**Background**

We lease assembly cells to makers of electronics and medical devices. Each cell is built round a four-axis SCARA robot arm that stands on a clean-room floor. Cells change hands every few months, programs are often new, and arms get driven into their end stops. We take 400 arms a year. This is a premium product: accuracy and uptime matter more than price.

**Goals**

- Carry 9 kg, gripper included, and press parts home with 180 N.
- Work at every radius from 260 to 700 mm, over 270° round the pedestal, with the tool face 600 to 850 mm above the floor.
- Reach 540°/s at each main joint, 500 mm/s vertically and 3600°/s in tool rotation.
- Bring the stretched, loaded arm to full swing speed within 1 s.
- Return to a taught point within ±0.05 mm.
- Survive a run into the end of travel at full speed and load without a broken main structure.

**Constraints**

- At most 1750 mm high and 220 kg; footprint within 450 x 600 mm, connectors included.
- Room at 18 to 25 °C. No joint dust over the work, and no cables or hoses along the outside of the arm. Exhaust air leaves by our soft 4 inch hose.
- Floor: three M16 bolts, two 292 mm apart at the rear and one centred 419 mm in front of them.
- Tool face: four M6 on Ø50, Ø41.15 recess, Ø6 pin, M3 earth. Gripper air by two M5 ports, signals by a four-pole M8 plug.
- Supplies: our cabinet's 300 V DC drives (20 A peak) and 24 V; air at 5.5 to 7.6 bar.
- ISO 10218-1. The arm holds still when power fails, and can be moved by hand with the drives stopped.
- The maker is a machine builder that cuts, welds and fits metal. It can't pay for steel dies for large castings, and bores finer than IT7 need gauging and a second finishing pass.

---

**What the reach and the speed ask for**

I make the links 425 and 375 mm long, 800 mm together. At the required 700 mm the elbow is then still bent by 58°, well away from the straight position where radial motion dies. At 260 mm it is bent by 143°, so ±147° of elbow is enough. The shoulder gets ±150°.

The stretched arm with 9 kg has an inertia of about 16.3 kg m², an estimate; the load alone is 9 x 0.8² = 5.8. To reach 540°/s (9.42 rad/s) in 1 s takes 16.3 x 9.42 = 154 N m.

**Where the two big motors go**

A small servo at 3000 rpm would need a 33:1 reducer for 90 rpm. One arc minute of lost motion in it is 0.23 mm at 800 mm, against ±0.05 mm allowed. So both main joints get gearless ring motors, Ø310 with a 54 mm stack, rated 90 N m and 200 N m at peak. Their 250 N m brakes close by springs and open by air, so the arm holds when power fails.

Motor and brake weigh 26.8 kg. At the elbow they would add 26.8 x 0.425² = 4.8 kg m², nearly a third more inertia. Both therefore sit in the pedestal, one above the other, in a drum of 352 mm. The upper one turns the column and the inner link. The lower one turns a shaft inside the column.

The column is a steel tube, Ø166 with a 7 mm wall, welded between a turned hub and head. The arm tips it with about 250 N m, which tilts the 600 mm above its main bearing by 250,000 x 600 / (210,000 x 1.11e7) = 0.000064 rad, or 0.05 mm at the tool. Two angular-contact bearings stand back to back with their centres 161 mm apart, so the same moment loads each with 250 / 0.161 = 1.6 kN. That is at rest; at full swing speed the arm's outward pull is added, and the bearings' life must be worked out with it.

The drum's housings and the links are sand-cast in A356, as there is no money for large dies and iron would weigh nearly three times as much. They mostly have 1° of draft and 3 mm of stock on machined faces. The lower stator and spigots centre the housings. Their 0.06 mm of clearance is what the shop must gauge and finish twice; two such joints between the bearing seats cost 0.06 / 161 rad, or 1.3 minutes.

**Turning the elbow from the pedestal**

A toothed belt could carry the shaft's motion to the elbow, but 0.05 mm of tooth play on a 61 mm radius is 0.3 mm at the end of the outer link. I use two opposed steel bands on equal Ø122 pulleys, each of four plies of 22 x 0.15 mm. Under the brake's 250 N m the pull changes by ±2.0 kN in each band. Set to 2.3 kN, neither goes slack, and the tight one bears 4.3 kN. At its first pin hole 17 mm of width are left: 4340 / (17 x 0.6) = 425 MPa, plus about 260 from bending, against a yield of 1800. The stress peak at the hole's edge and fatigue aren't in that sum, and have to be calculated before I release the bands. The bands lie 173° round to the middle of their anchors when the arm is straight, and the anchors take half of 32°, so the elbow may turn to 157°.

The inner shaft is a 76.1 x 5 mm tube. At 200 N m its 749 mm wind up by 0.0013 rad, 0.5 mm at the tool, which goes as the torque goes.

Equal pulleys mean that motor 2 sets the outer link's heading against the floor. If both joints ran at 540°/s the same way, it would have to turn at 1080°/s. It isn't made for that, so such combined moves are slower. Do your programs need them at full speed? That is open until you answer; if they do, motor 2 needs a faster winding, which gives less torque from your drives' 20 A.

**Lift and roll in the nose**

One shaft with both screw and spline tracks would save a second spindle, but its lift nut would have to follow every turn of the tool. I keep them apart: a hollow Ø25 ball spline as the quill, and a 12 x 10 mm ball screw 65 mm behind it. The price is a side couple, which the carriage passes to the quill and a Ø12 guide rod.

Two 200 W servos stand over the elbow, near the turning axis. For the lift, a 1:1 belt gives 3000 rpm x 10 mm = 500 mm/s. The rated push is 340 N, against about 128 N of load and quill, or 180 N of pressing. Its brake holds 2π x 1.3 / 0.01 = 817 N. For the roll, 16:80 teeth give 600 rpm, which is 3600°/s, and 0.64 x 5 = 3.2 N m before losses.

The quill's cover is a two-lobed extrusion, whose small die is affordable. Plain covers are laser-cut sheet; seats, shafts and pulleys are turned or milled.

**Stopping a runaway arm**

At full speed the stretched arm holds ½ x 16.3 x 9.42² = 723 J. Under the upper motor, clearances leave 18 mm of height, and a 36 x 18 x 32 mm polyurethane block would have to take 35 J/cm³. So the block sits on a slit collar that slips on a bronze liner at 2.4 to 3 kN m. At 2.4 kN m, 723 J take 17° of slip, before the motors' push is added; two pins limit it to 30°. The path behind it is sized for 4.1 kN m: at the column head three Ø12 pins on a 73 mm radius take 19 kN each, or 165 MPa.

Each of the elbow's buffers is a Ø35 mm pad on a steel core, and stands 25 mm above the link. A slow touch stays in the pad. A fast one bends the core, which stands free in a 55 mm well, and core and pad are then renewed from outside.

**Heat, dust and cables**

The main bearing's outer ring is shrunk into aluminium by 0.09 mm, which is lost at 0.09 / (215 x 9.8e-6) = 43 K of warming. A fan draws 11 l/s through a filter, past both motors and out to the exhaust hose; 220 W warm that air by 17 K. I expect the drum to stay 30 K above the room. Whether the loosest pairing of ring and seat still grips then is yet to be worked out.

A bellows covers the quill and a lip seal closes the column. Between the links the elbow has an open gap of 3 mm, and that lies over the work. Nothing rubs in it, and a sealed bearing just below shuts off the inside of the arm. Whether that seal holds the dust back while the bellows pumps air through the arm is to be tested; if it doesn't, a lip seal must be added, as at the column.

The arm's lines run up the hollow shafts as a torsion bundle for 360° a metre. It has 0.98 m for the shoulder's 150° and 0.8 m for the elbow's 147°.

**Building and opening it**

The drum is stacked from the base up: lower motor, shaft, column, upper motor, cover. Then come the inner link, elbow and bands, and then the outer link, built on a bench; its servos, the bellows and the covers follow. Bands are renewed through a window, the shoulder turret and a hatch. The two toothed belts lie round quill and ball screw, which must come out for them. The fan, both main brakes and the shoulder's slipping collar need the drum opened. After a fast shoulder hit that is unavoidable, and it is this layout's worst service job. It hasn't been timed. How long may a cell stand still for it? If it takes longer, the collar must move to where it can be reached.

**Against the brief**

- Payload and pressing force: the lift's force is met, with 340 N rated. The quill's side load is to be tested: at full swing speed the load pulls outward with 9 x 0.8 x 9.42² = 640 N, and at the bottom of the stroke it hangs at least 400 mm below the spline nut. Those 256 N m must first be compared with what nut, bush and quill may bear; if they are too much, the quill must be thicker.
- Work area: met; 232 to 800 mm, at least 300°, tool face at 581 to 876 mm. To reach 135° to each side of the front, the elbow has to change sides.
- Lift and roll speed: met, but with no margin at the servos' rated 3000 rpm.
- 540°/s at each main joint: to be tested. I estimate that rated torque fades above about 520°/s; if the speed is missed, the windings must change.
- Full swing within 1 s: to be tested. It is 0.77 s if both motors together held 200 N m all the way, which is uncertain near top speed.
- ±0.05 mm: to be tested. The 31,488-line encoders, counted four times a line, take ±0.02 mm of it.
- Crash at full speed: to be tested at both main joints and on the lift's cushions. An elbow hit sends an estimated 580 N m through the inner shaft, whose dowels must then be inspected. On one Ø6 dowel at 30 mm radius that is 19 kN, or 680 MPa, less the screws' friction; unless that friction proves enough on paper, the dowels must be larger. The roll has no hard stop; only the controller ends its travel.
- Height 1560 mm, footprint 378 x 505 mm with connectors: met.
- Mass: met on paper. I aimed at 180 kg, and my sum of the pieces is nearer 195; the first arm will be weighed.
- Room temperature: to be tested. Dust: to be tested, above all under the elbow's gap, and at the tool flange, where the seal of the bellows' bearing faces the work through a 1.5 mm gap.
- No lines along the outside of the arm: missed for the gripper, as its lead and hoses hang from the nose to the tool. All other lines of the arm are inside. In the cover of the outer link's window, the M8 socket would leave 130 mm of lead under the link; so it sits in the nose block beside the air ports, 85 mm behind the quill. May lead and hoses hang free from there to the tool?
- Floor, tool, hose and supply interfaces: met in size. The tool face is earthed only through bearings, so that resistance is to be measured.
- Holding still without power: met for an arm at rest; the lift's brake holds 817 N against 128. A moving arm runs on: from full speed, stretched and loaded, by 723 / (2 x 250) = 1.45 rad, or 83°, at best. The true angle is to be measured.
- ISO 10218-1: to be assessed. Guarded buttons free the brakes by hand, but need the 24 V, and the two main brakes also need air. Someone pinned while either is missing couldn't be freed, so each arm comes with a battery and an air tank for the cell. The battery, 24 V and 3.4 Ah, backs the arm's 24 V but not the brakes' own supply, so that they still close when the mains fail. At half its capacity it carries the 1.5 A that flow with both buttons held for an hour. The tank holds 5 litres behind a non-return valve, and takes about Ø160 x 300 mm. I allow 60 cm³ for each main brake and its tube: from 5.5 bar, ten presses then leave 4.3 bar, and the brakes need 4.
- Price: not costed.

The model that follows has no lip seal at the elbow. I won't release the arm until it has been freed by hand with mains and air cut off, and the elbow and the tool flange have passed their dust tests.

design.py (build123d, millimetres) builds the pieces and their assembly, and ends with product, the parts list, where each made piece names the folder of its shop programs. Its other words: bodies: what moves as one, the first standing still; joins: how the copies of a body hold; joints: a tree, each at 0 in the pose drawn; stops: copies that meet at the end of a range; couples: gears, screws, belts and cables; cables: drawn only; order: each copy with the way it comes from, and how far; show: about six seconds of the product at work; stands: false if it is held, hung or bolted down; mounted: what a wall, door or bench holds; slings: cloth or cord fast to two bodies; bends: pressed aside as the other moves; yearly: how many are made in a year; spec: the ratings, loads, sizes and flows of such a product; drives: what moves each axis; tools: tool points with their payload; unit: two parts of one bought reducer or screw; tolerances: datums, sizes and fits that matter, by piece. Part 1 of 5:

FILE: design.py
"""A four-axis SCARA with two direct-drive ring motors in its pedestal."""

import math
from functools import cache
from typing import NamedTuple

from build123d import *


# ---------------------------------------------------------------- axes
INNER_LENGTH, OUTER_LENGTH = 425, 375
FRONT = -90  # the heading of the base
SHOULDER_SWING, ELBOW_SWING, ROLL_SWING, STROKE = 150, 147, 277, 295
SHOULDER_ANGLE, ELBOW_ANGLE, QUILL_DROP = 48, -123.5, 158

# ---------------------------------------------------------------- workshop sizes
STOCK, DRAFT = 3, 1  # on castings
LEAD = 0.5  # lead-in chamfer of seats, spigots and shaft ends
SLIP, PILOT_SLIP = 0.04, 0.15  # clearance off a spigot's diameter: in a turned seat, and in a link
DRUM_SLIP = 0.06  # and in the drum, whose seats and spigots are gauged on the mill and finished again to IT6: the column's bearings stand in line within 1.3 minutes
RING_GRIP, WARM_GRIP = 0.04, 0.09  # of an outer ring: pressed in steel, and shrunk in aluminium, where it must stay tight when warm
CLAMP_GAP = 0.5  # what clamps a bearing's ring stays so far off its own seat
UP, DOWN = 1, -1  # the way a mouth or face looks
PITCH = {3: 0.5, 4: 0.7, 5: 0.8, 6: 1, 8: 1.25, 10: 1.5, 12: 1.75}
CLEARANCE = {3: 3.4, 4: 4.5, 5: 5.5, 6: 6.6, 8: 9, 10: 11, 12: 13, 16: 17.5}
CAP_HEAD = {3: (5.5, 2.5), 4: (7, 3), 5: (8.5, 4), 6: (10, 5), 8: (13, 6), 10: (16, 8), 12: (18, 10), 16: (24, 14)}  # ISO 4762: head, key
SUNK_HEAD = 2.24  # ISO 10642: head over thread diameter
DOWEL, DOWEL_L, DOWEL_HOLE = 6, 12, 6.5
SHEAR_PIN, SHEAR_PIN_L, SHEAR_PIN_HOLE = 12, 24, 12.5  # the dowels of the joints that a hit on the shoulder's stop passes through


def evenly(count, first=0):
    return [first + 360 * k / count for k in range(count)]


def around(radius, angles, x=0, y=0):
    return [(x + radius * math.cos(math.radians(a)), y + radius * math.sin(math.radians(a))) for a in angles]


def corners(x, y, half_x, half_y):
    return [(x + i * half_x, y + j * half_y) for i, j in ((1, 1), (-1, 1), (-1, -1), (1, -1))]


def lean(height, angle=DRAFT):
    return height * math.tan(math.radians(angle))


class Holes(NamedTuple):
    """Like holes from one face. kind: tapped, tapped through, through, flat (a counterbore or spot face), reamed or sunk."""

    kind: str
    at: list
    z: float
    way: int
    d: float
    depth: float


class Seat(NamedTuple):
    """A stepped bore: (diameter, depth) from its mouth inward."""

    at: tuple
    z: float
    way: int
    steps: list


class Bearing(NamedTuple):
    bore: float
    outside: float
    width: float


class Window(NamedTuple):
    """A service opening in a link's floor."""

    x: float
    length: float
    width: float
    corner: float


# ---------------------------------------------------------------- bearings
SHAFT_BEARING = Bearing(75, 105, 16)
FOOT_BEARING = Bearing(120, 150, 16)
COLUMN_BEARING = Bearing(170, 215, 22)
COLUMN_SEAL = Bearing(168, 190, 8)
SCREW_BEARING = Bearing(10, 26, 8)
STEADY_BEARING = Bearing(8, 22, 7)
TIP_BEARING, TIP_CUP = Bearing(8, 16, 5), Bearing(15.7, 20, 7)
CARRIAGE_BEARING = Bearing(20, 37, 9)
CUFF_BEARING = Bearing(40, 62, 12)
GUIDE_BUSH = Bearing(25, 28, 15)
ROD_BUSH = Bearing(12, 14, 20)
SHAFT_SHOULDER, SEAT_SHOULDER, CABLE_BORE = 84, 97, 46  # beside and through a shaft bearing

# ---------------------------------------------------------------- pedestal
PLATE_W, PLATE_L, PLATE_Y, PLATE_T, PLATE_CORNER = 378, 488, 15, 38, 30
FLOOR_BOLTS = [(0, -199), (146, 220), (-146, 220)]  # three M16, 292 x 419
FLOOR_BOLT_Z = 22
DRUM_R, BOX_HALF, BOX_BACK, BOX_CORNER = 176, 114, 255, 6
DECK_Z, MIDDLE_Z, UPPER_Z, COVER_Z, DRUM_TOP = 55, 143, 207, 277, 315  # the seams of the drum
COLLAR_D, COLLAR_BORE, COLLAR_TOP = 230, 186, 330
STUB_D, STUB_WALL, STUB_Y, STUB_FOOT, STUB_TOP = 98, 4, 168, 102, 408
STUB_BORE, STUB_CORNER, STUB_Z = STUB_D - 2 * STUB_WALL, 12, DRUM_TOP - 1.5
# Cooling air comes in at the side of the box, and a baffle sends it through the lower notch, over motor 2, up through the floor's vents and the slots of stator 1, round its brake
# and out by a fan under the stub: 11 l/s at 62 Pa, with which the drum stays 30 K above the room when both motors lose their rated 220 W.
FAN_SIDE, FAN_PITCH, FAN_H, FILTER_T = 92, 82.5, 25, 2.5  # a 92 mm fan and its mesh filters
FAN_SCREWS = corners(0, 0, FAN_PITCH / 2, FAN_PITCH / 2)
AIR_INLET_Y, AIR_INLET_Z, AIR_INLET_D = 192, 155, 84  # in the box's right wall
FLOOR_VENT_D, FLOOR_VENTS = 25, around(113, [FRONT + 15 + 30 * k for k in range(-4, 4)])
BAFFLE_T, BAFFLE_INSET, BAFFLE_PLAY = 4, 0.7, 1
BAFFLE_HOLES = {"motor 1": (72, 186, 9), "encoder 1": (0, 203, 5), "brake 1": (-29, 198, 4), "winding 1": (-10, 195, 3), "fan": (56, 206, 3)}  # x, y and the size of each line
BOLT_R = 165
TIE_SCREWS = around(BOLT_R, evenly(6))
DRUM_PINS = around(BOLT_R, [FRONT, FRONT + 110, FRONT - 110])  # in the two lower seams: they share the stop's 4.1 kN m, and leave the centring to stator and spigot
DRUM_PIN_SLIP_D, DRUM_PIN_POSITION = 12.1, 0.04  # each is pressed in below its seam and slips into the housing above; the zone of each hole about its seam's register
BOX_NUTS = [(96, 226), (-96, 226)]
DRUM_SCREWS = around(BOLT_R, [FRONT + side * (36 + 42 * k) for side in (1, -1) for k in range(3)])
TIE_SINK, COVER_SINK = 12, 12
SPIGOT_D, SPIGOT_H = 318, 3
WINDING_ROOM_R, WELL_Z = 141, 26
NOTCH_W, NOTCH_DEPTH, NOTCH_Y = 130, 55, 130  # the way of the leads and the cooling air
POCKET_HALF, POCKET_WALL = 86, 10
DUCT_W, DUCT_H, DUCT_BORE, DUCT_Y = 50, 19, 52, 197  # cable way under the base
DUCT_MOUTH, DUCT_RIM = 32, 14
DUCT_FROM, DUCT_TO = -DUCT_BORE / 2, DUCT_Y + DUCT_MOUTH / 2
DUCT_SCREWS = [(side * (DUCT_W + DUCT_RIM) / 2, y) for y in (50, 130, 205) for side in (1, -1)]
CLAMP_SCREWS, CLAMP_H = [(32, DUCT_Y), (-32, DUCT_Y)], 12  # the harness's clamp across the duct's mouth
LINE_SIZES = (4, 8, 6, 6, 3)  # of the harness: air, signals, two servo cables and earth
LANES = (-13.5, -6.8, 0.9, 7.6, 12.8)  # where they lie side by side in the duct
BUNDLE = ((2, 6.3), (4, 0), (-2.4, 3.2), (-2.4, -3.2), (1.7, -5.9))  # and in the round bundle above it
BUNDLE_Z, BUNDLE_LAY, LAY_RISE = 130, 120, 18  # where the row has become the bundle, how that is turned, and a step of its lay
PANEL_T, PANEL_SINK, PANEL_GAP = 2, 4.5, 0.5  # covers of the duct and the service windows

# ---------------------------------------------------------------- connection box
BOX_T, BOX_BEND, BOX_FRONT, BOX_FLANGE, BOX_RELIEF = 3, 3, 138.5, 40, 3
BOX_H = UPPER_Z - DECK_Z
BOX_SCREWS = [(78, 226), (-78, 226)]
REAR_W, REAR_H, REAR_Z, REAR_FACE, HATCH_W, HATCH_H = 176, 138, DECK_Z + BOX_H / 2, BOX_BACK + BOX_T, 144, 120  # the connector panel and the opening behind it
REAR_SCREWS = corners(0, REAR_Z, 80, 52)  # x and z
GLAND_Y, GLAND_Z, GLAND_THREAD = 199, 154, 32
SOCKET_THREAD, INLET_THREAD = 33, 14
POWER_SOCKET, SIGNAL_SOCKET = (42, 96), (-10, 96)  # x and z on the connector panel
RELEASE_BUTTON, BUTTON_THREAD = (16, 124), 16  # frees shoulder and elbow only
BRAKE_INLET, USER_INLET = (-54, 118), (-54, 88)
BASE_BOARD_L, BASE_BOARD_W, BASE_BOARD_Z, BOARD_T, BOARD_RIM, BOARD_LIFT = 120, 56, 162, 1.6, 4, 10
BASE_BOARD_HOLES = corners(0, 0, BASE_BOARD_L / 2 - BOARD_RIM, BASE_BOARD_W / 2 - BOARD_RIM)
BASE_PLUGS = {"controller": (-12, -10), "arm": (40, 8), "encoder 1": (-20, 19), "encoder 2": (44, -12), "valve": (-48, 12), "pressure": (-48, -8), "release": (21, -10),
              "winding 1": (22, 20), "winding 2": (32, 20), "fan": (44, 20)}
PLUG_H = 7  # of a plug above its board
EARTH_AT, LUG_T, LUG_REACH, LUG_WIRE_Z = (72, 168), 0.8, 14, 4
MOTOR_PLUG_AT, MOTOR_PLUG_SIZE, MOTOR_PLUG_FOOT = (85, 196), (46, 30, 56), 4
MOTOR_PLUG_SCREWS = [(55, MOTOR_PLUG_AT[1] + side * 9) for side in (1, -1)]
VALVE_AT, VALVE_SIZE = (-72, 190), (56, 28, 26)
VALVE_SCREWS = [(VALVE_AT[0] + side * 22, VALVE_AT[1] - side * 8) for side in (1, -1)]

# ---------------------------------------------------------------- ring motor, brake and encoder of axes 1 and 2
MOTOR1_Z, MOTOR2_Z = 183, 40  # undersides of the stacks
STATOR_D, STATOR_BORE, STACK, AIR_GAP, YOKE_R = 310, 230, 54, 0.3, 140
POLES, POLE_W, POLE_TEETH, POLE_TOOTH_H, SHOE_W, SHOE_T = 18, 30, 4, 3.5, 35, 1.5  # every third pole belongs to one phase
COIL_R, COIL_GAP, COIL_OVERHANG, COIL_CORNER = 138, 1, 8, 6  # 130 turns a pole
ROTOR_D, ROTOR_BORE, ROTOR_TEETH, ROTOR_TOOTH_H = STATOR_BORE - 2 * AIR_GAP, 180, 78, 5  # from pole to pole the teeth shift by a third of their pitch
TOOTH_TIP, TOOTH_ROOT = 3, 7
STATOR_SCREWS = around(147.5, evenly(6))
ROTOR_BOLT_R = 98
ROTOR_SCREWS = around(ROTOR_BOLT_R, evenly(8, 22.5))
HUB_FLANGE_D, HUB_FLANGE_T = 216, 10
BRAKE_H, BRAKE_SKIRT, BRAKE_DISC_Z, BRAKE_DISC_T, BRAKE_GRIP, BRAKE_FLAT = 30, 10, 18, 4, 6, 150
BRAKE_R, BRAKE_LUG_W, BRAKE_PAD_W = 143, 30, 56  # the cooling air passes between its six lugs
SCALE_D, SCALE_H = 200, 10
SCALE_SCREWS = around(94.5, evenly(4))
HEAD_SCREWS, HEAD_H, HEAD_LEG = [(10, -5), (-10, -5)], 10, 6  # x and z on the brake's flat, from its top
WEB_FOOT, WEB_TOP, WEB_D, WEB_HUB_D, WEB_HUB_TOP = 137, 145, 298, 156, 149  # the upper housing's floor, and its hub round the foot bearing
# The shoulder's stop: the dog's pads meet a wedge. The dog is a slit collar on a bronze liner, and its screw is set on the bench so that it slips at 2.4 to 3 kN m,
# before a pad is squeezed to half: that slip brakes the arm from full speed. Two pins in the hub's flange run in recesses of the dog, and limit the slip.
# Wedge, pads and the tip of the dog's arm end 9 under the coils of motor 1; a crushed pad bulges to 25.5 high, and stays 4.5 under them.
STOP_ANGLE, STOP_Z, STOP_TOP, DOG_T, DOG_REACH = SHOULDER_SWING + 1.5, WEB_TOP + 3, MOTOR1_Z - COIL_OVERHANG - 9, 24, 131
PAD_L, PAD_T, PAD_GRIP, PAD_PITCH = 36, 32, 6, 18
DOG_D, DOG_ROOT, DOG_SLIT, LINER_T, LINER_GAP_ANGLE = 180, 6, 6, 1, 4
DOG_SCREW, DOG_SCREW_L, DOG_SCREW_X, DOG_SCREW_Y, DOG_SINK_D, DOG_THREAD, DOG_NOTCH_X = 10, 50, -75, 30, 17, 21, -80
DOG_SLIP_ANGLE, DOG_PIN_R, DOG_PIN_ANGLES, DOG_PIN_PLAY, DOG_CORNER = 30, 82, (90, -90), 1, 6.5

# ---------------------------------------------------------------- column and inner shaft
COLUMN_D = 166  # turned from tube, so that the column nut's crests pass its paint with 1.1 a side
COLUMN_STOCK, COLUMN_WALL, COLUMN_SOCKET = 170, 9, 156  # the tube as it comes, and its bored ends
COLUMN_FOOT, COLUMN_TUBE_Z, COLUMN_HEAD_Z, COLUMN_TOP = 105, 338, 860, 900
FOOT_BEARING_Z, COLUMN_BEARING_Z = 127, 285  # back to back
SHIM_T, COLUMN_NUT_D, COLUMN_NUT_H, COLUMN_PITCH, FOOT_NUT, FOOT_PITCH = 1, 192, 10, 1.5, Bearing(120, 145, 20), 2
COLUMN_NUT_Z, COLLAR_RING_D, COLLAR_LIP = COLUMN_BEARING_Z + COLUMN_BEARING.width, 218, 2
COLLAR_SCREW_ANGLES, COLLAR_SCREW_Z, COLLAR_SCREW_L, COLLAR_PIT = evenly(3, 10), 323, 8, 1.5  # set screws that end in pits of the collar ring
SPRING_H, SHAFT_FLOAT = 5, 2  # the inner shaft's upper bearing floats under a wave spring
TUBE_PLUG, TUBE_SOCKET, TUBE_PLAY, COLUMN_BORE = 15, 17, 0.2, 146  # spigots that are welded into the bored ends of tubes
LINK_BOLT_R = 73
LINK_SCREWS = around(LINK_BOLT_R, evenly(8, 22.5))
LINK_PINS = around(LINK_BOLT_R, [0, 135, -135])  # 19 kN each at the stop's 4.1 kN m, without the screws' friction
SHAFT_D, SHAFT_WALL, SHAFT_SOCKET, SHAFT_END_L, PILOT = 76.1, 5, 68, 42, 4
ROTOR_HUB_Z = MOTOR2_Z - HUB_FLANGE_T
BASE_BEARING_Z, SHAFT_FOOT, END_GRIP = 36, 71, 10
SHAFT_TOP = COLUMN_TOP + PILOT
END_BOLT_R = 30
END_SCREWS, END_DOWEL = around(END_BOLT_R, evenly(6, 30)), around(END_BOLT_R, [0])

# ---------------------------------------------------------------- inner link; its heights count from its underside
INNER_Z = 892
SHOULDER_R, ELBOW_R, BEVEL_H, INNER_H, INNER_EDGE = 131, 89, 30, 154, 4
SKIRT_R, SKIRT_TOP, SKIRT_FOOT, SKIRT_BORE = 93, -51, -82, 176
SKIRT_FILLET = 3  # the skirt is cored out right up to the floor, so that no heavy ring lies where they meet
BEVEL = math.degrees(math.atan2(SHOULDER_R - SKIRT_R, BEVEL_H - SKIRT_TOP))
TURRET_R, TURRET_TOP, TURRET_MOUTH, CAP_T, SHOULDER_CAP_D = 104, 222, 176, 3, 200
INNER_WALL, INNER_FLOOR, INNER_ROOF, SHOULDER_FLOOR = 7, 10, 8, 20
SHOULDER_CAP_SCREWS = around(94, evenly(4, 45))
INNER_WINDOW, WINDOW_RIM = Window(228, 110, 144, 25), 13
ELBOW_HATCH_D, ELBOW_HATCH_RECESS, ELBOW_HATCH_SCREWS = 124, 146, around(67, evenly(4, 45))  # the elbow's lower drum goes in through it
BRIDGE_PILLARS, BRIDGE_PILLAR, BRIDGE_W, BRIDGE_T = [(0, 76), (0, -76)], 90, 64, 5  # the bridge that the harness hangs from
LINK_EARTH_AT = (0, -48)  # on the bridge
EYES_X, EYE_Z, EYE_BORE, EYE_SCREWS = (140, 335), 14, 22, [(0, 21), (0, -21)]  # the harness turns freely in them
BUFFER_D, BUFFER_H, BUFFER_CORE = 35, 25, 24
BUFFERS = [(116, -92), (116, 92)]
# The pad takes a slow touch. A fast hit bends the core, a waisted pin of ductile steel that stands free in a well; core and pad are then renewed. Its screws carry no shear.
BUFFER_WELL, BUFFER_WAIST, BUFFER_CONE, BUFFER_SKIRT = 55, 18, 6, 2  # the pad's thin skirt shuts the well and folds aside
BUFFER_SPIGOT, BUFFER_SOCKET, BUFFER_SCREW, BUFFER_THREAD = 32, 60, 12, 24
BUFFER_SINK_D, BUFFER_SINK, LIFTING_SHANK = 19, 14, 20.5
BUFFER_BOSS_D, BUFFER_RIB_T, BUFFER_RIB_H = 60, 12, 45  # the bosses from roof to floor, and the rib that ties them together
ACCESSORY_AT = (239, -61)  # a plugged M5 in the roof
PULLEY_D, DRUM_W, PULLEY_BORE, DRUM_SPIGOT = 122, 26, 82, 4
SHOULDER_BOSS, SHOULDER_GRIP, ELBOW_BOSS, ELBOW_PULLEY_GRIP = 18, 24, 3, 19
# each band is four plies of 0.15: set to 2300 N, it stays taut under the brake's 250 N m, and bears 590 MPa with its bending, under a third of its yield
BAND_W, BAND_T, BAND_WRAP = 22, 0.6, 173  # they lie so many degrees round to their anchors when the arm is straight
BAND_LANE, BAND_Z = 24, 957  # each runs in the middle of a lane, so that their edges never touch; the lanes meet at that height
# Each band's end is pinned and clamped to an anchor on the bench: its two pins bear 12 kN without friction, against 4350 N under the brake.
# The anchor slides along the axis into a dovetail of its drum, and the next drum shuts it in. The bevelled clamps clear the straight spans up to 157 degrees of the elbow.
BAND_END_ARC, BAND_CLAMP_T, BAND_CLAMP_H, BAND_CLAMP_BEVEL = 32, 4, 22, 13
BAND_PIN, BAND_PIN_L, BAND_PIN_ANGLES, BAND_PIN_SINK, BAND_SCREW, BAND_SCREW_SINK = 5, 12, (9, -9), 1, 5, 0.4
ANCHOR_BACK, ANCHOR_NECK, ANCHOR_FLARE, ANCHOR_CORNER, ANCHOR_PLAY = 46, 56.5, 30, 4.5, 0.1
DRUM_BOLT_R, DRUM_BOLT_ANGLES = 51, [a for a in evenly(8) if a % 180 != 90]
TENSIONER_TRAVEL, WASHER_T, DRUM_SINK = 8, 1.6, 6.5
CARTRIDGE_Z = BAND_Z + DRUM_W + ELBOW_BOSS
CARTRIDGE_D, CARTRIDGE_H, CARTRIDGE_FLANGE_D, CARTRIDGE_FLANGE_T = 134, 52, 160, 8
CARTRIDGE_SCREWS = around(74, evenly(8, 22.5))
CARTRIDGE_SEAT = CARTRIDGE_Z + CARTRIDGE_H - CARTRIDGE_FLANGE_T - INNER_Z
ELBOW_BOSS_Z = 113
ELBOW_FLANGE_D, ELBOW_FLANGE_T, ELBOW_PILOT, ELBOW_BOLT_R = 90, 10, 3, 35
ELBOW_SCREWS, ELBOW_DOWEL = around(ELBOW_BOLT_R, evenly(6, 30)), around(ELBOW_BOLT_R, [180])

# ---------------------------------------------------------------- outer link; its heights count from its underside
OUTER_Z = 1049
HEEL_R, NOSE_R, OUTER_H, OUTER_EDGE, OUTER_DRAFT = 88, 56, 123, 3, 1.2
DOME_TOP, DOME_MOUTH, ELBOW_CAP_D, BOSS_TOP = 168, 148, 168, 144
OUTER_WALL, OUTER_FLOOR, SPOT = 6, 15, 1.5
ELBOW_CAP_SCREWS = around(79, evenly(4))
DOME_LIP, DOME_LUG_H, DOME_RIB_D, DOME_RIB_FACE = 2, 14, 60, 74.5  # round swellings under a thin lip take these screws
DOME_LUG, *DOME_RIBS = around(DOME_RIB_FACE + DOME_RIB_D / 2, evenly(len(ELBOW_CAP_SCREWS)))  # the ribs run down to the floor, which feeds them as they freeze
POST_X, POST_FLATS, POST_H = 165, 13, 52
POSTS = corners(POST_X, 0, 48.5, 33)
OUTER_WINDOW = Window(210, 92, 76, 20)
ARM_BOARD_L, ARM_BOARD_W, ARM_BOARD_Z = 72, 52, 103
ARM_BOARD_HOLES = corners(0, 0, ARM_BOARD_L / 2 - BOARD_RIM, ARM_BOARD_W / 2 - BOARD_RIM)
ARM_BOARD_SCREWS = [(OUTER_WINDOW.x + x, y) for x, y in ARM_BOARD_HOLES]
BOARD_BOSS_D = 9  # slim, so that they freeze before the roof that feeds them
ARM_PLUGS = {"harness": (-27, 0), "lift": (-8, 20), "roll": (-8, -20), "gripper": (10, -21), "user": (21, -21), "release": (21, 21)}
USER_SOCKET, USER_THREAD = (290, -17), 8  # in the nose block, beside the gripper's air; it stays clear of the inner link at both buffers
QUILL_BUTTON = (240, -23)  # frees lift and roll; in the window's cover, a hand's breadth from the quill that the other hand holds
GRIPPER_VALVE_AT, GRIPPER_VALVE_SIZE = (125, 32), (50, 18, 18)
GRIPPER_VALVE_SCREWS = [(GRIPPER_VALVE_AT[0] + side * 15, GRIPPER_VALVE_AT[1]) for side in (1, -1)]
ELBOW_GRIP, ARM_EARTH_AT = 7, (64, 0)

# ---------------------------------------------------------------- servos and toothed belts
SERVO_Y, SERVO_SIDE, SERVO_L, SERVO_FLANGE, SERVO_PILOT, SERVO_SHAFT, SERVO_SHAFT_L = 38, 60, 97.5, 7, 38.1, 8, 30
ARMATURE_D, ARMATURE_Z, ARMATURE_L = 30, 14, 36
SERVO_SCREWS = corners(0, 0, 47.14 / 2, 47.14 / 2)  # NEMA 24 flange
MOTOR_PLATE_T, MOTOR_PLATE_R, MOTOR_PLATE_EDGE, BELT_TAKE_UP = 5, 72, 7, 10
PILLARS = [(48, 14), (-48, 14), (-42, 46)]
LIFT_PILLAR, ROLL_PILLAR = 30, 50
LIFT_SERVO_Z, ROLL_SERVO_Z = (OUTER_FLOOR - SPOT + pillar + MOTOR_PLATE_T for pillar in (LIFT_PILLAR, ROLL_PILLAR))
BELT_PITCH, BELT_W, BELT_BACK, BELT_TOOTH, PINION_TEETH, WHEEL_TEETH = 3, 15, 1.2, 1.2, 16, 80
PINION_R, WHEEL_R = (teeth * BELT_PITCH / math.pi / 2 - 0.38 for teeth in (PINION_TEETH, WHEEL_TEETH))  # tips of the 3GT profile
PINION_L, PINION_HUB, PINION_FLANGE, SET_SCREW_Z, SHAFT_FLAT, WHEEL_W, WHEEL_BORE, WHEEL_FLANGE_D = 25, 18, 1, 21, 3.5, 18, 32, 79
LIFT_BELT_Z, ROLL_BELT_Z = (z - SERVO_SHAFT_L + PINION_FLANGE + LEAD for z in (LIFT_SERVO_Z, ROLL_SERVO_Z))

# ---------------------------------------------------------------- nose and quill
LOBE_R, TAIL_R, TAIL_OFFSET, WAIST_R, SHROUD_WALL, SHROUD_H = 36, 20, 65, 12, 2, 357
SCREW_X = OUTER_LENGTH - TAIL_OFFSET
FOOT_RIM, FOOT_T, FOOT_SPIGOT, FOOT_PLAY, FOOT_SINK, BOSS_DRAFT = 7, 7, 9, 0.2, 5, 8
SHROUD_SCREW_ANGLE, SHROUD_SCREW_HEIGHTS = 63, (154, 229)  # two small screws in its side
FOOT_SCREWS = around(28, [60, 120, 240, 300])
FOOT_DOWEL, FOOT_DOWEL_L, FOOT_DOWELS = 4, 16, around(26, [90, -90])  # reamed with the guide's seats in the foot, and with the ball screw's in the link
RIM_SCREWS = [(LOBE_R + FOOT_RIM / 2, 0)] + [(-36, side * (TAIL_R + FOOT_RIM / 2)) for side in (1, -1)]
ROD_X, ROD_SOCKET, ROD_THREAD, CAP_PLUG = -35, 5, 18, 10  # the carriage's guide rod, which also ties the shroud's cap to its foot
RETAINER_D, RETAINER_T, RETAINER_SCREWS = 43, 3, around(17, evenly(4, 45))
NECK_D, NECK_H, NECK_SEAT_D, NECK_SEAT_H = 110, 44, 106, 13
NECK_SPIGOT_D, NECK_SPIGOT_H, NECK_SINK = 80, 10, 17
NECK_SCREWS = around(46.5, evenly(4, 45))
NECK_PIP_D, NECK_PIP_Z, NECK_PIPS = 3, 28, evenly(8)  # blind holes for a pin spanner
VENT_D, VENTS = 8, around(45.5, evenly(8, 22.5))  # the bellows breathes 5 l/s through them at 0.002 bar
BLOCK_X, BLOCK_R, BLOCK_H, BLOCK_SINK = 299, 27, 20, 7
BLOCK_SCREWS, AIR_PORTS = [(279, 0), (303, -18)], [(287, 16), (301, 19)]
SPLINE_D, SPLINE_BORE, SPLINE_END, SPLINE_GROOVE = 25, 12, 20, 4
SPLINE_RING_D, SPLINE_RING_L, SPLINE_FLANGE_D, SPLINE_FLANGE_T = 58, 38, 78, 8
SPLINE_NUT_D, SPLINE_NUT_L, SPLINE_NUT_TOP = 49.5, 71, 3
SPLINE_SCREWS, WHEEL_SCREWS = around(34, evenly(6, 30)), around(20, evenly(6, 30))
WHEEL_Z, WHEEL_HUB_D, WHEEL_HUB_PILOT = ROLL_BELT_Z - (WHEEL_W - BELT_W) / 2, 56, 2
BALL_SCREW_D, BALL_SCREW_LEAD, BALL_NUT_D, BALL_NUT_L, BALL_NUT_THREAD = 12, 10, 26, 28, 20
CARRIAGE_R, CARRIAGE_TAIL_R, CARRIAGE_TAIL_H, CARRIAGE_STEP = 28, 16, 10, 48
CARRIAGE_LEDGE = 7.5  # under its bearings
CARRIAGE_PLATE_T, CARRIAGE_SCREWS = 3, around(23.5, evenly(4, 45))
CUSHION_D, CUSHION_BORE, CUSHION_T, CUSHION_SINK, OVERTRAVEL = 26, 13, 10, 4, 1
LOCKNUT_D, LOCKNUT_H = 32, 6  # KM4
FLANGE_RAISED, FLANGE_D, FLANGE_T, FLANGE_H = 876, 96, 22, 42
FLANGE_PILOT, FLANGE_RECESS, FLANGE_BOLT_R = 41.15, 5, 25
NUT_ROOM_D, NUT_ROOM_Z = 39, 13  # for the quill's locknut, behind that recess
KEY_W, KEY_H, KEY_L, KEY_Z, KEY_R = 6, 4, 22, 17, SPLINE_END / 2 - 0.5  # DIN 6885-3, the low form, as the quill is hollow
BELLOWS_D, BELLOWS_ROOT_D, BELLOWS_WALL, FOLDS, CUFF_D, CUFF_H, CUFF_LIP = 141, 104, 1.5, 15, 135, 28, 2  # the root lets the folds follow the whole stroke
CUFF_RING_D, CUFF_RIM_T, CUFF_HUB_D = 116, 3, 76  # above the ring's rim the cuff is only rubber, and gives way to the inner link when a buffer bends
COLLAR_STRETCH = 0.08  # of the bellows' ends on neck and cuff ring

FLANGE_Z = FLANGE_RAISED - QUILL_DROP
FOOT_Z = OUTER_Z + BOSS_TOP
CARRIAGE_Z = FOOT_Z + FOOT_T + FOOT_SPIGOT - CUSHION_SINK + CUSHION_T + OVERTRAVEL + STROKE - QUILL_DROP
SHROUD_TOP = FOOT_Z + FOOT_T + SHROUD_H
SCREW_SEAT_Z = BOSS_TOP - RETAINER_T - 2 * CLAMP_GAP  # the top of the ball screw's bearings, in the outer link
CUFF_Z = FLANGE_Z + FLANGE_T
BELLOWS_L = OUTER_Z - NECK_H + NECK_SEAT_H - CUFF_Z


# ================================================================ sketches and features
def broken(profile):
    """The (r, z) corners of a turned section with a chamfer on each outside corner: LEAD, or the corner's third number."""
    points = [Vector(p[0], p[1]) for p in profile]
    turn = sum(a.cross(b).Z for a, b in zip(points, points[1:] + points[:1]))
    out = []
    for k, here in enumerate(points):
        back, on = (points[k - 1] - here).normalized(), (points[(k + 1) % len(points)] - here).normalized()
        size = profile[k][2] if len(profile[k]) > 2 else LEAD
        outside = on.cross(back).Z * math.copysign(1, turn) > 0.99
        out += [here + back * size, here + on * size] if outside and size and here.X else [here]
    return [(p.X, p.Y) for p in out]


def section(points):
    return Face(Wire.make_polygon([(r, 0, z) for r, z in points]))


def turned(profile):
    return section(broken(profile))


def tube(bore, outside, length, lead=LEAD):
    return [(bore / 2, 0, lead), (outside / 2, 0, lead), (outside / 2, length, lead), (bore / 2, length, lead)]


def wrap(circles):
    """The outline of a belt round circles (x, y, r), which are listed anticlockwise."""
    spans = []
    for (x0, y0, r0), (x1, y1, r1) in zip(circles, circles[1:] + circles[:1]):
        normal = math.degrees(math.atan2(y1 - y0, x1 - x0) - math.acos((r0 - r1) / math.hypot(x1 - x0, y1 - y0)))
        spans.append((normal, *around(r0, [normal], x0, y0), *around(r1, [normal], x1, y1)))
    edges = []
    for (x, y, r), (before, _, arrive), (after, leave, reach) in zip(circles, spans[-1:] + spans, spans):
        crown = around(r, [before + (after - before) % 360 / 2], x, y)[0]
        edges += [Edge.make_three_point_arc(arrive, crown, leave), Edge.make_line(leave, reach)]
    return Face(Wire(edges))


def link_outline(root_r, tip_r, length, z):
    return Pos(0, 0, z) * wrap([(0, 0, root_r), (length, 0, tip_r)])


def drum_outline(grow, z):
    """The drum with the connection box behind it."""
    with BuildSketch(Plane.XY.offset(z)) as outline:
        Circle(DRUM_R + grow)
        RectangleRounded(2 * (BOX_HALF + grow), BOX_BACK + grow, BOX_CORNER + 2, align=(Align.CENTER, Align.MIN))
        fillet([v for v in outline.vertices() if 0 < v.Y < DRUM_R], 3)
    return outline.sketch


def pocket_outline(z):
    """The room of the box inside the brake housing and the top cover."""
    with BuildSketch(Plane.XY.offset(z)) as outline:
        Rectangle(2 * POCKET_HALF, BOX_BACK - POCKET_WALL, align=(Align.CENTER, Align.MIN))
        Circle(DRUM_R - 4, mode=Mode.SUBTRACT)
        fillet(outline.vertices(), 8)
    return outline.sketch


def keyhole(lobe_r, tail_r, waist_r, z=0):
    """Two lobes, about the quill and about the ball screw."""
    with BuildSketch(Plane.XY.offset(z)) as outline:
        Circle(lobe_r)
        SlotCenterPoint((-TAIL_OFFSET / 2, 0), (0, 0), 2 * tail_r)
        fillet([v for v in outline.vertices() if -lobe_r < v.X < 0 and abs(v.Y) > 1], waist_r)
    return outline.sketch


def shroud_outline(grow, z=0):
    return keyhole(LOBE_R + grow, TAIL_R + grow, WAIST_R - grow, z)


def oblong(x, y, length, width, corner, z=0):
    with BuildSketch(Plane.XY.offset(z)) as outline, Locations((x, y)):
        RectangleRounded(length, width, corner)
    return outline.sketch


def window_outline(window, grow, z=0):
    return oblong(window.x, 0, window.length + 2 * grow, window.width + 2 * grow, window.corner + grow, z)


def window_screws(window):
    out_x, out_y = (window.length + WINDOW_RIM) / 2, (window.width + WINDOW_RIM) / 2
    return corners(window.x, 0, window.length / 2 - window.corner, out_y) + [(window.x + out_x, 0), (window.x - out_x, 0)]


def duct_outline(grow, z=0):
    return oblong(0, (DUCT_FROM + DUCT_TO) / 2, DUCT_W + 2 * grow, DUCT_TO - DUCT_FROM + 2 * grow, 12 + grow, z)


def duct_mouth(z=0):
    return oblong(0, DUCT_Y, DUCT_W, DUCT_MOUTH, 12, z)


def rod(d, z0, z1, at=((0, 0),), mode=Mode.ADD):
    with Locations(*[(x, y, (z0 + z1) / 2) for x, y in at]):
        Cylinder(d / 2, abs(z1 - z0), mode=mode)


def boss(d, z0, z1, at=((0, 0),), mode=Mode.ADD, draft=DRAFT):
    """A cast round, d across at z0, which narrows toward z1."""
    radii = (d / 2, d / 2 - lean(abs(z1 - z0), draft))[:: 1 if z1 > z0 else -1]
    with Locations(*[(x, y, (z0 + z1) / 2) for x, y in at]):
        Cone(*radii, abs(z1 - z0), mode=mode)


def face_off(z, way):
    rod(1500, z, z + way * 50, mode=Mode.SUBTRACT)


def cutter(points, way):
    """A round hollow of (r, depth) points."""
    return Solid.revolve(section([(0, way), (points[0][0], way), *[(r, -way * t) for r, t in points], (0, -way * points[-1][1])]), 360, Axis.Z)


def sink(points, at, z, way):
    with Locations(*[(x, y, z) for x, y in at]):
        add(cutter(points, way), mode=Mode.SUBTRACT)


def core_depth(holes):
    return holes.depth + 2.5 * PITCH[holes.d]


def hole_points(holes):
    r, depth = holes.d / 2, holes.depth
    if holes.kind == "flat":
        return [(r, 0), (r, depth)]
    if holes.kind == "tapped":
        core = r - PITCH[holes.d] / 2
        return [(r, 0), (r, depth), (core, depth), (core, core_depth(holes))]
    if holes.kind == "reamed":
        return [(r + 0.3, 0), (r, 0.3), (r, depth)]
    if holes.kind == "sunk":
        head, shank = SUNK_HEAD * r, CLEARANCE[holes.d] / 2
        return [(head, 0), (shank, head - shank), (shank, depth + 1)]
    return [(r, 0), (r, depth + 1)]


def drill(*patterns):
    for holes in patterns:
        sink(hole_points(holes), holes.at, holes.z, holes.way)


def outward(r, angle, z):
    """On a round wall, looking outward."""
    return Rot(0, 0, angle) * Pos(r, 0, z) * Rot(0, 90, 0)


def drill_at(seats, points):
    with Locations(*seats):
        add(cutter(points, UP), mode=Mode.SUBTRACT)


def bore(*seats):
    for seat in seats:
        points, mouth = [], 0
        for d, depth in seat.steps:
            points += [(d / 2 + LEAD, mouth), (d / 2, mouth + LEAD), (d / 2, depth)]
            mouth = depth
        sink(points, [seat.at], seat.z, seat.way)


def edges_at(shape, z):
    return [e for e in shape.edges() if all(abs((e @ t).Z - z) < 1e-3 for t in (0, 0.3, 0.6))]


def rim(shape, r, z, x=0):
    """The round edges of about that radius at that height."""
    return [e for e in edges_at(shape, z) if all(abs(math.hypot((e @ t).X - x, (e @ t).Y) - r) < 1.5 for t in (0, 0.3, 0.6))]


# ================================================================ pedestal
SPIGOT_TOP, BASE_JOURNAL = BASE_BEARING_Z + SHAFT_BEARING.width, SHAFT_BEARING.bore - SLIP
BASE_STATOR_SEAT = Seat((0, 0), DECK_Z, UP, [(STATOR_D, DECK_Z - MOTOR2_Z)])
BASE_DUCT_BORE = Seat((0, 0), SPIGOT_TOP, UP, [(DUCT_BORE, SPIGOT_TOP - DUCT_H + 1)])
BASE_HOLES = [
    Holes("flat", FLOOR_BOLTS, PLATE_T, UP, 27, PLATE_T - FLOOR_BOLT_Z),
    Holes("through", FLOOR_BOLTS, 0, DOWN, CLEARANCE[16], FLOOR_BOLT_Z),
    Holes("tapped", TIE_SCREWS, DECK_Z, UP, 8, 23),
    Holes("reamed", DRUM_PINS, DECK_Z, UP, SHEAR_PIN, SHEAR_PIN_HOLE),
    Holes("tapped", STATOR_SCREWS, MOTOR2_Z, UP, 6, 22),
    Holes("tapped", BOX_SCREWS, DECK_Z, UP, 6, 15),
    Holes("tapped", VALVE_SCREWS + CLAMP_SCREWS + MOTOR_PLUG_SCREWS, DECK_Z, UP, 4, 11),
    Holes("tapped", [EARTH_AT], DECK_Z, UP, 5, 14),
    Holes("tapped", DUCT_SCREWS, PANEL_SINK, DOWN, 4, 10),
]


@cache
def base_casting():
    top = DECK_Z + STOCK
    with BuildPart() as part:
        extrude(oblong(0, PLATE_Y, PLATE_W, PLATE_L, PLATE_CORNER, -STOCK), PLATE_T + STOCK, taper=DRAFT)
        fillet(edges_at(part, PLATE_T), 2)
        extrude(drum_outline(1, PLATE_T), top - PLATE_T, taper=DRAFT)
        boss(STATOR_D - 2 * STOCK, top, MOTOR2_Z + STOCK, mode=Mode.SUBTRACT)
        boss(2 * WINDING_ROOM_R + 1, MOTOR2_Z + STOCK, WELL_Z, mode=Mode.SUBTRACT)
        boss(SHAFT_SHOULDER + 2 * STOCK, WELL_Z, SPIGOT_TOP + STOCK)
        fillet(edges_at(part, WELL_Z) + rim(part, STATOR_D / 2 - STOCK, MOTOR2_Z + STOCK), 3)
    return part.part

def make_base():
    with BuildPart() as part:
        add(base_casting())
        face_off(0, DOWN)
        face_off(DECK_Z, UP)
        bore(BASE_STATOR_SEAT)
        rod(SHAFT_SHOULDER, MOTOR2_Z, SPIGOT_TOP)
        journal, shoulder, out = BASE_JOURNAL / 2, SHAFT_SHOULDER / 2, SHAFT_SHOULDER / 2 + 2 * STOCK
        relief = BASE_BEARING_Z - 3
        revolve(section([(0, SPIGOT_TOP), (journal - LEAD, SPIGOT_TOP), (journal, SPIGOT_TOP - LEAD), (journal, BASE_BEARING_Z), (shoulder, BASE_BEARING_Z),
                         (shoulder, relief), (out, relief), (out, DECK_Z), (0, DECK_Z)]), Axis.Z, mode=Mode.SUBTRACT)
        extrude(duct_outline(DUCT_RIM), PANEL_SINK, mode=Mode.SUBTRACT)
        extrude(duct_outline(0), DUCT_H, mode=Mode.SUBTRACT)
        extrude(duct_mouth(), DECK_Z, mode=Mode.SUBTRACT)
        bore(BASE_DUCT_BORE)
        drill(*BASE_HOLES)
    return part.part


def make_duct_cover():
    with BuildPart() as part:
        extrude(duct_outline(DUCT_RIM - PANEL_GAP), PANEL_T)
        rod(CLEARANCE[4], 0, PANEL_T, DUCT_SCREWS, Mode.SUBTRACT)
    return part.part


def notch(top):
    with Locations((0, NOTCH_Y, top - NOTCH_DEPTH)):
        Box(NOTCH_W, DRUM_R + 10 - NOTCH_Y, 2 * NOTCH_DEPTH, align=(Align.CENTER, Align.MIN, Align.MIN), mode=Mode.SUBTRACT)


LOWER_H = MIDDLE_Z - DECK_Z
LOWER_BORE = Seat((0, 0), 0, DOWN, [(STATOR_D, LOWER_H + 1)])
LOWER_HOLES = [
    Holes("through", TIE_SCREWS, LOWER_H, UP, CLEARANCE[8], LOWER_H),
    Holes("reamed", DRUM_PINS, LOWER_H, UP, SHEAR_PIN, SHEAR_PIN_HOLE),
    Holes("reamed", DRUM_PINS, 0, DOWN, DRUM_PIN_SLIP_D, SHEAR_PIN_HOLE),
]


@cache
def lower_housing_casting():
    top = LOWER_H + STOCK
    with BuildPart() as part:
        boss(2 * DRUM_R + 1, -STOCK, top)
        boss(STATOR_D - 2 * STOCK + 1, top, -STOCK, mode=Mode.SUBTRACT)
    return part.part


def spigot_relief(d):
    """The section that is milled away round the spigot under a housing of the drum."""
    r = (d - DRUM_SLIP) / 2
    return section([(r, 0), (2 * DRUM_R, 0), (2 * DRUM_R, -SPIGOT_H), (r - LEAD, -SPIGOT_H), (r, LEAD - SPIGOT_H)])


def make_lower_housing():
    with BuildPart() as part:
        add(lower_housing_casting())
        face_off(0, DOWN)
        face_off(LOWER_H, UP)
        bore(LOWER_BORE)
        notch(LOWER_H)
        drill(*LOWER_HOLES)
    return part.part


UPPER_H, RECESS_H = UPPER_Z - MIDDLE_Z, SPIGOT_H + LEAD
UPPER_LEDGE, UPPER_WEB, UPPER_BOSS = MOTOR1_Z - MIDDLE_Z, WEB_TOP - MIDDLE_Z, FOOT_BEARING_Z - MIDDLE_Z
UPPER_WEB_FOOT, UPPER_HUB = WEB_FOOT - MIDDLE_Z, WEB_HUB_TOP - MIDDLE_Z
UPPER_BOSS_D, FOOT_SHOULDER = 172, 142
UPPER_SEATS = [
    Seat((0, 0), UPPER_H, UP, [(SPIGOT_D, RECESS_H), (STATOR_D, UPPER_H - UPPER_LEDGE)]),
    Seat((0, 0), UPPER_BOSS, DOWN, [(FOOT_BEARING.outside - WARM_GRIP, FOOT_BEARING.width), (FOOT_SHOULDER, UPPER_HUB - UPPER_BOSS + 1)]),
]
UPPER_HOLES = [
    Holes("flat", TIE_SCREWS, UPPER_H, UP, 14, TIE_SINK),
    Holes("through", TIE_SCREWS, 0, DOWN, CLEARANCE[8], UPPER_H - TIE_SINK),
    Holes("tapped", DRUM_SCREWS, UPPER_H, UP, 6, 16),
    Holes("tapped", STATOR_SCREWS, UPPER_LEDGE, UP, 6, 22),
    Holes("reamed", DRUM_PINS, 0, DOWN, DRUM_PIN_SLIP_D, SHEAR_PIN_HOLE),
    Holes("through", FLOOR_VENTS, UPPER_WEB_FOOT, DOWN, FLOOR_VENT_D, WEB_TOP - WEB_FOOT),
]


def stop_wedge(z):
    """At the rear of the drum; its flanks lie flat against the dog's pads."""
    half = 180 - STOP_ANGLE
    tip, back = (DOG_T / 2 + PAD_T) / math.sin(math.radians(half)), WINDING_ROOM_R + 6
    with BuildSketch(Plane.XY.offset(z)) as outline:
        Polygon((0, tip), (lean(back - tip, half), back), (-lean(back - tip, half), back), align=None)
        fillet(outline.vertices().sort_by(Axis.Y)[0], 3)
    return outline.sketch


@cache
def upper_housing_casting():
    top = UPPER_H + STOCK
    with BuildPart() as part:
        boss(2 * DRUM_R + 1, -SPIGOT_H, top)
        boss(STATOR_D - 2 * STOCK, top, UPPER_LEDGE + STOCK, mode=Mode.SUBTRACT)
        boss(2 * WINDING_ROOM_R + 1, UPPER_LEDGE + STOCK, UPPER_WEB, mode=Mode.SUBTRACT)
        boss(WEB_D, -SPIGOT_H, UPPER_WEB_FOOT)
        boss(UPPER_BOSS_D, UPPER_WEB_FOOT, UPPER_BOSS - STOCK)
        boss(WEB_HUB_D, UPPER_WEB, UPPER_HUB)
        extrude(stop_wedge(UPPER_WEB), STOP_TOP - WEB_TOP, taper=DRAFT)
        fillet(edges_at(part, UPPER_WEB) + rim(part, STATOR_D / 2 - STOCK, UPPER_LEDGE + STOCK) + rim(part, UPPER_BOSS_D / 2, UPPER_WEB_FOOT) + rim(part, WEB_D / 2, -SPIGOT_H), 2.5)
        boss(FOOT_SHOULDER - 2 * STOCK, UPPER_HUB, -SPIGOT_H, mode=Mode.SUBTRACT)
        boss(FOOT_SHOULDER - 2 * STOCK + 2 * (lean(-SPIGOT_H - UPPER_BOSS + STOCK) - lean(UPPER_HUB + SPIGOT_H)), UPPER_BOSS - STOCK, -SPIGOT_H, mode=Mode.SUBTRACT)
    return part.part


def make_upper_housing():
    with BuildPart() as part:
        add(upper_housing_casting())
        face_off(UPPER_BOSS, DOWN)
        face_off(UPPER_H, UP)
        revolve(spigot_relief(STATOR_D), Axis.Z, mode=Mode.SUBTRACT)
        bore(*UPPER_SEATS)
        drill(*UPPER_HOLES)
    return part.part


BRAKE_HOUSING_H = COVER_Z - UPPER_Z
BRAKE_HOUSING_BORE = Seat((0, 0), -SPIGOT_H, DOWN, [(STATOR_D, BRAKE_HOUSING_H + SPIGOT_H + 1)])
BRAKE_HOUSING_HOLES = [Holes("through", DRUM_SCREWS + BOX_NUTS, BRAKE_HOUSING_H, UP, CLEARANCE[6], BRAKE_HOUSING_H + SPIGOT_H)]


@cache
def brake_housing_casting():
    foot, top = -SPIGOT_H - STOCK, BRAKE_HOUSING_H + STOCK
    with BuildPart() as part:
        extrude(drum_outline(0.5, foot), top - foot, taper=DRAFT)
        boss(STATOR_D - 2 * STOCK + 1, top, foot, mode=Mode.SUBTRACT)
        extrude(pocket_outline(top), foot - top, taper=DRAFT, mode=Mode.SUBTRACT)
    return part.part


def make_brake_housing():
    with BuildPart() as part:
        add(brake_housing_casting())
        face_off(-SPIGOT_H, DOWN)
        face_off(BRAKE_HOUSING_H, UP)
        revolve(spigot_relief(SPIGOT_D), Axis.Z, mode=Mode.SUBTRACT)
        bore(BRAKE_HOUSING_BORE)
        notch(BRAKE_HOUSING_H)
        drill(*BRAKE_HOUSING_HOLES)
    return part.part


def make_air_baffle():  # closes the box from the fan's room; a knife cut from each hole to the edge lets its line in
    with BuildPart() as part:
        with BuildSketch() as outline:
            add(pocket_outline(0))
            offset(amount=-BAFFLE_INSET)
        extrude(outline.sketch, BAFFLE_T)
        for x, y, d in BAFFLE_HOLES.values():
            rod(d + BAFFLE_PLAY, 0, BAFFLE_T, [(x, y)], Mode.SUBTRACT)
    return part.part


COVER_H, COVER_ROOF, COVER_COLLAR, COVER_STUB = DRUM_TOP - COVER_Z, 10, COLLAR_TOP - COVER_Z, STUB_Z - FILTER_T - COVER_Z
COVER_LEDGE, LEDGE_BORE, COVER_BOSS_R, COVER_ROOM_R = 4, 202, 118, 147  # under the column's bearing
COVER_BOSS_Z, COLLAR_RING_H = COLUMN_BEARING_Z - COVER_LEDGE - COVER_Z, COLLAR_TOP - COLUMN_NUT_Z - 1
COVER_SEAT = Seat((0, 0), COVER_COLLAR, UP, [(COLLAR_RING_D, COLLAR_RING_H), (COLUMN_BEARING.outside - WARM_GRIP, COLLAR_TOP - COLUMN_BEARING_Z),
                                             (LEDGE_BORE, COVER_COLLAR - COVER_BOSS_Z + STOCK + 0.5)])
COVER_HOLES = [
    Holes("flat", DRUM_SCREWS + BOX_NUTS, COVER_H, UP, 11, COVER_SINK),
    Holes("through", DRUM_SCREWS + BOX_NUTS, COVER_H - COVER_SINK, UP, CLEARANCE[6], COVER_H - COVER_SINK),
    Holes("through", [(x, STUB_Y + y) for x, y in FAN_SCREWS], COVER_STUB, UP, CLEARANCE[4], COVER_STUB - COVER_H + COVER_ROOF),
]
COLLAR_RING_R = (COLLAR_RING_D - PILOT_SLIP) / 2
COLLAR_THREAD = Holes("tapped through", [(0, 0)], 0, UP, 4, COLLAR_SCREW_L - COLLAR_PIT)
COLLAR_SCREW_SEATS = [outward(COLLAR_RING_R + COLLAR_THREAD.depth, angle, COLLAR_SCREW_Z - COVER_Z) for angle in COLLAR_SCREW_ANGLES]


def stub_outline(grow, z, y=STUB_Y):
    return oblong(0, y, STUB_FOOT + 2 * grow, STUB_FOOT + 2 * grow, STUB_CORNER + grow, z)


def throat_outline(z):
    """The way from the drum's room to the box's, under the stub."""
    return stub_outline(-3, z)


@cache
def top_cover_skin():
    foot = -SPIGOT_H - STOCK
    with BuildPart() as part:
        extrude(drum_outline(0, foot), COVER_H - foot, taper=DRAFT)
        fillet(edges_at(part, COVER_H), 3)
        with BuildSketch(Plane.XY.offset(COVER_H)) as collar:  # a saddle joins it to the stub's foot
            Circle((COLLAR_D + 1) / 2)
            RectangleRounded(STUB_FOOT + 2, STUB_Y - STUB_BORE / 2 - 1, 3, align=(Align.CENTER, Align.MIN))
            fillet([v for v in collar.vertices() if 0 < v.Y < COLLAR_D / 2], 8)
        extrude(collar.sketch, COVER_COLLAR - COVER_H, taper=DRAFT)
        fillet(edges_at(part, COVER_COLLAR), 2)
    return part.part


@cache
def top_cover_room():
    foot, roof, ledge = -SPIGOT_H - STOCK, COVER_H - COVER_ROOF, COVER_BOSS_Z + COVER_LEDGE + STOCK
    narrow, wide = LEDGE_BORE / 2 - STOCK, COLUMN_BEARING.outside / 2 - STOCK
    with BuildPart() as room:
        revolve(section([(0, foot), (COVER_ROOM_R, foot), (COVER_ROOM_R - 1, roof), (COVER_BOSS_R + 1, roof), (COVER_BOSS_R, COVER_BOSS_Z - STOCK),
                         (narrow + 0.3, COVER_BOSS_Z - STOCK), (narrow, ledge), (wide, ledge + 1), (wide + 1, COVER_COLLAR), (0, COVER_COLLAR)]), Axis.Z)
        fillet(edges_at(room, roof), 4)
        extrude(pocket_outline(foot), roof - foot, taper=DRAFT)
        extrude(throat_outline(foot), roof - foot, taper=DRAFT)
        boss(STUB_BORE, roof, COVER_H, [(0, STUB_Y)])
    return room.part


def make_top_cover():
    with BuildPart() as part:
        add(top_cover_skin())
        add(top_cover_room(), mode=Mode.SUBTRACT)
        face_off(-SPIGOT_H, DOWN)
        extrude(stub_outline(PANEL_GAP, COVER_STUB), COVER_COLLAR - COVER_STUB, mode=Mode.SUBTRACT)
        revolve(spigot_relief(STATOR_D), Axis.Z, mode=Mode.SUBTRACT)
        rod(2 * COVER_BOSS_R + 4, 0, COVER_BOSS_Z, mode=Mode.SUBTRACT)
        bore(COVER_SEAT)
        drill(*COVER_HOLES)
        drill_at(COLLAR_SCREW_SEATS, hole_points(COLLAR_THREAD))
    return part.part


SHIM_BORE = COLUMN_BEARING.bore + 0.4


def make_preload_shim():  # under the inner ring; chosen from 0.5 to 1.5 thick by a depth gauge, to preload the column's bearings by 0.04
    with BuildPart() as part:
        rod(ROTOR_BORE - 0.4, 0, SHIM_T)
        rod(SHIM_BORE, 0, SHIM_T, mode=Mode.SUBTRACT)
    return part.part


SEAL_Z = COLLAR_RING_H - COLLAR_LIP - COLUMN_SEAL.width
COLLAR_RING = [(COLUMN_NUT_D / 2 + 2, 0), (COLLAR_RING_R, 0, 1), (COLLAR_RING_R, COLLAR_RING_H), (COLLAR_BORE / 2, COLLAR_RING_H),
               (COLLAR_BORE / 2, COLLAR_RING_H - COLLAR_LIP, 0), (COLUMN_SEAL.outside / 2, COLLAR_RING_H - COLLAR_LIP), (COLUMN_SEAL.outside / 2, SEAL_Z - 1), (COLUMN_NUT_D / 2 + 2, SEAL_Z - 1)]
COLLAR_PULLS = Holes("tapped", around(COLLAR_RING_R - 6, evenly(2, 70)), COLLAR_RING_H, UP, 4, 8)  # for two screws to lift it by
COLLAR_PITS = Holes("flat", [(0, 0)], 0, UP, CLEARANCE[4], COLLAR_PIT)
COLLAR_PIT_SEATS = [outward(COLLAR_RING_R, angle, COLLAR_SCREW_Z - COLLAR_TOP + COLLAR_RING_H) for angle in COLLAR_SCREW_ANGLES]


def make_collar_ring():  # carries the column's seal and covers its nut; it slides out once its set screws are undone
    with BuildPart() as part:
        revolve(turned(COLLAR_RING), Axis.Z)
        drill(COLLAR_PULLS)
        drill_at(COLLAR_PIT_SEATS, hole_points(COLLAR_PITS))
    return part.part


STUB_H = STUB_TOP - STUB_Z
STUB_HOLES = [Holes("tapped", FAN_SCREWS, 0, DOWN, 4, 13)]


@cache
def vacuum_stub_casting():
    """Square at its foot, round at its mouth."""
    with BuildPart() as part:
        extrude(stub_outline(0, -STOCK, 0), STOCK + 12, taper=DRAFT)
        loft([part.faces().sort_by()[-1], oblong(0, 0, STUB_D, STUB_D, STUB_D / 2 - 0.5, STUB_H + STOCK).face()], ruled=True)
        boss(STUB_BORE + 1, STUB_H + STOCK, -STOCK, mode=Mode.SUBTRACT)
    return part.part


def make_vacuum_stub():
    with BuildPart() as part:
        add(vacuum_stub_casting())
        face_off(0, DOWN)
        face_off(STUB_H, UP)
        drill(*STUB_HOLES)
    return part.part


BOX_FLANGE_HALF = BOX_HALF - BOX_T - BOX_BEND - BOX_RELIEF
CLINCH = {4: (5.4, 7.9, 2), 6: (8.7, 11, 4)}  # self-clinching nuts: hole, body, height
BOX_TOP_HOLES = [(*at, CLINCH[6][0]) for at in BOX_NUTS] + [(*at, 12) for at in BOX_SCREWS]  # clinch nuts, and the driver's way to the foot
BOX_FOOT_HOLES = [(*at, CLEARANCE[6]) for at in BOX_SCREWS]
GLAND_HOLE = GLAND_THREAD + 0.5
BOX_SIDE_HOLES = [(-1, GLAND_Y, GLAND_Z, GLAND_HOLE), (1, AIR_INLET_Y, AIR_INLET_Z, AIR_INLET_D)]  # side, y, z and diameter
BOX_SIDE_HOLES += [(1, AIR_INLET_Y + y, AIR_INLET_Z + z, CLINCH[4][0]) for y, z in FAN_SCREWS]


def rear_openings():
    with BuildSketch() as openings:
        with Locations((0, REAR_Z)):
            RectangleRounded(HATCH_W, HATCH_H, 6)
        with Locations(*REAR_SCREWS):
            Circle(CLINCH[4][0] / 2)
    return openings.sketch


def make_connection_box():
    outer = BOX_BEND + BOX_T
    with BuildPart() as part:
        with BuildSketch() as walls:
            for inset, mode in ((0, Mode.ADD), (BOX_T, Mode.SUBTRACT)):
                RectangleRounded(2 * (BOX_HALF - inset), BOX_BACK - inset, outer - inset, align=(Align.CENTER, Align.MIN), mode=mode)
            Rectangle(4 * BOX_HALF, BOX_FRONT, align=(Align.CENTER, Align.MIN), mode=Mode.SUBTRACT)
        extrude(walls.sketch, BOX_H - PANEL_GAP)  # only the flange bears on the brake housing
        with Locations((0, BOX_BACK, 0), (0, BOX_BACK, BOX_H)):
            Box(2 * (BOX_FLANGE_HALF + BOX_RELIEF), 2 * outer, 2 * (outer + 2), mode=Mode.SUBTRACT)
        with BuildSketch(Plane.YZ) as flanges, Locations((0, BOX_H / 2)):
            for inset, mode in ((0, Mode.ADD), (BOX_T, Mode.SUBTRACT)):
                RectangleRounded(BOX_BACK - inset, BOX_H - 2 * inset, outer - inset, align=(Align.MIN, Align.CENTER), mode=mode)
            Rectangle(BOX_BACK - BOX_FLANGE, 2 * BOX_H, align=(Align.MIN, Align.CENTER), mode=Mode.SUBTRACT)
        extrude(flanges.sketch, BOX_FLANGE_HALF, both=True)
        extrude(Pos(0, BOX_BACK, -DECK_Z) * Rot(90, 0, 0) * rear_openings(), BOX_T, mode=Mode.SUBTRACT)
        for side, y, z, d in BOX_SIDE_HOLES:
            with Locations(Pos(side * BOX_HALF, y, z - DECK_Z) * Rot(0, 90, 0)):
                Cylinder(d / 2, 3 * BOX_T, mode=Mode.SUBTRACT)
        for holes, z in ((BOX_FOOT_HOLES, 0), (BOX_TOP_HOLES, BOX_H - BOX_T)):
            for x, y, d in holes:
                rod(d, z, z + BOX_T, [(x, y)], Mode.SUBTRACT)
    return part.part
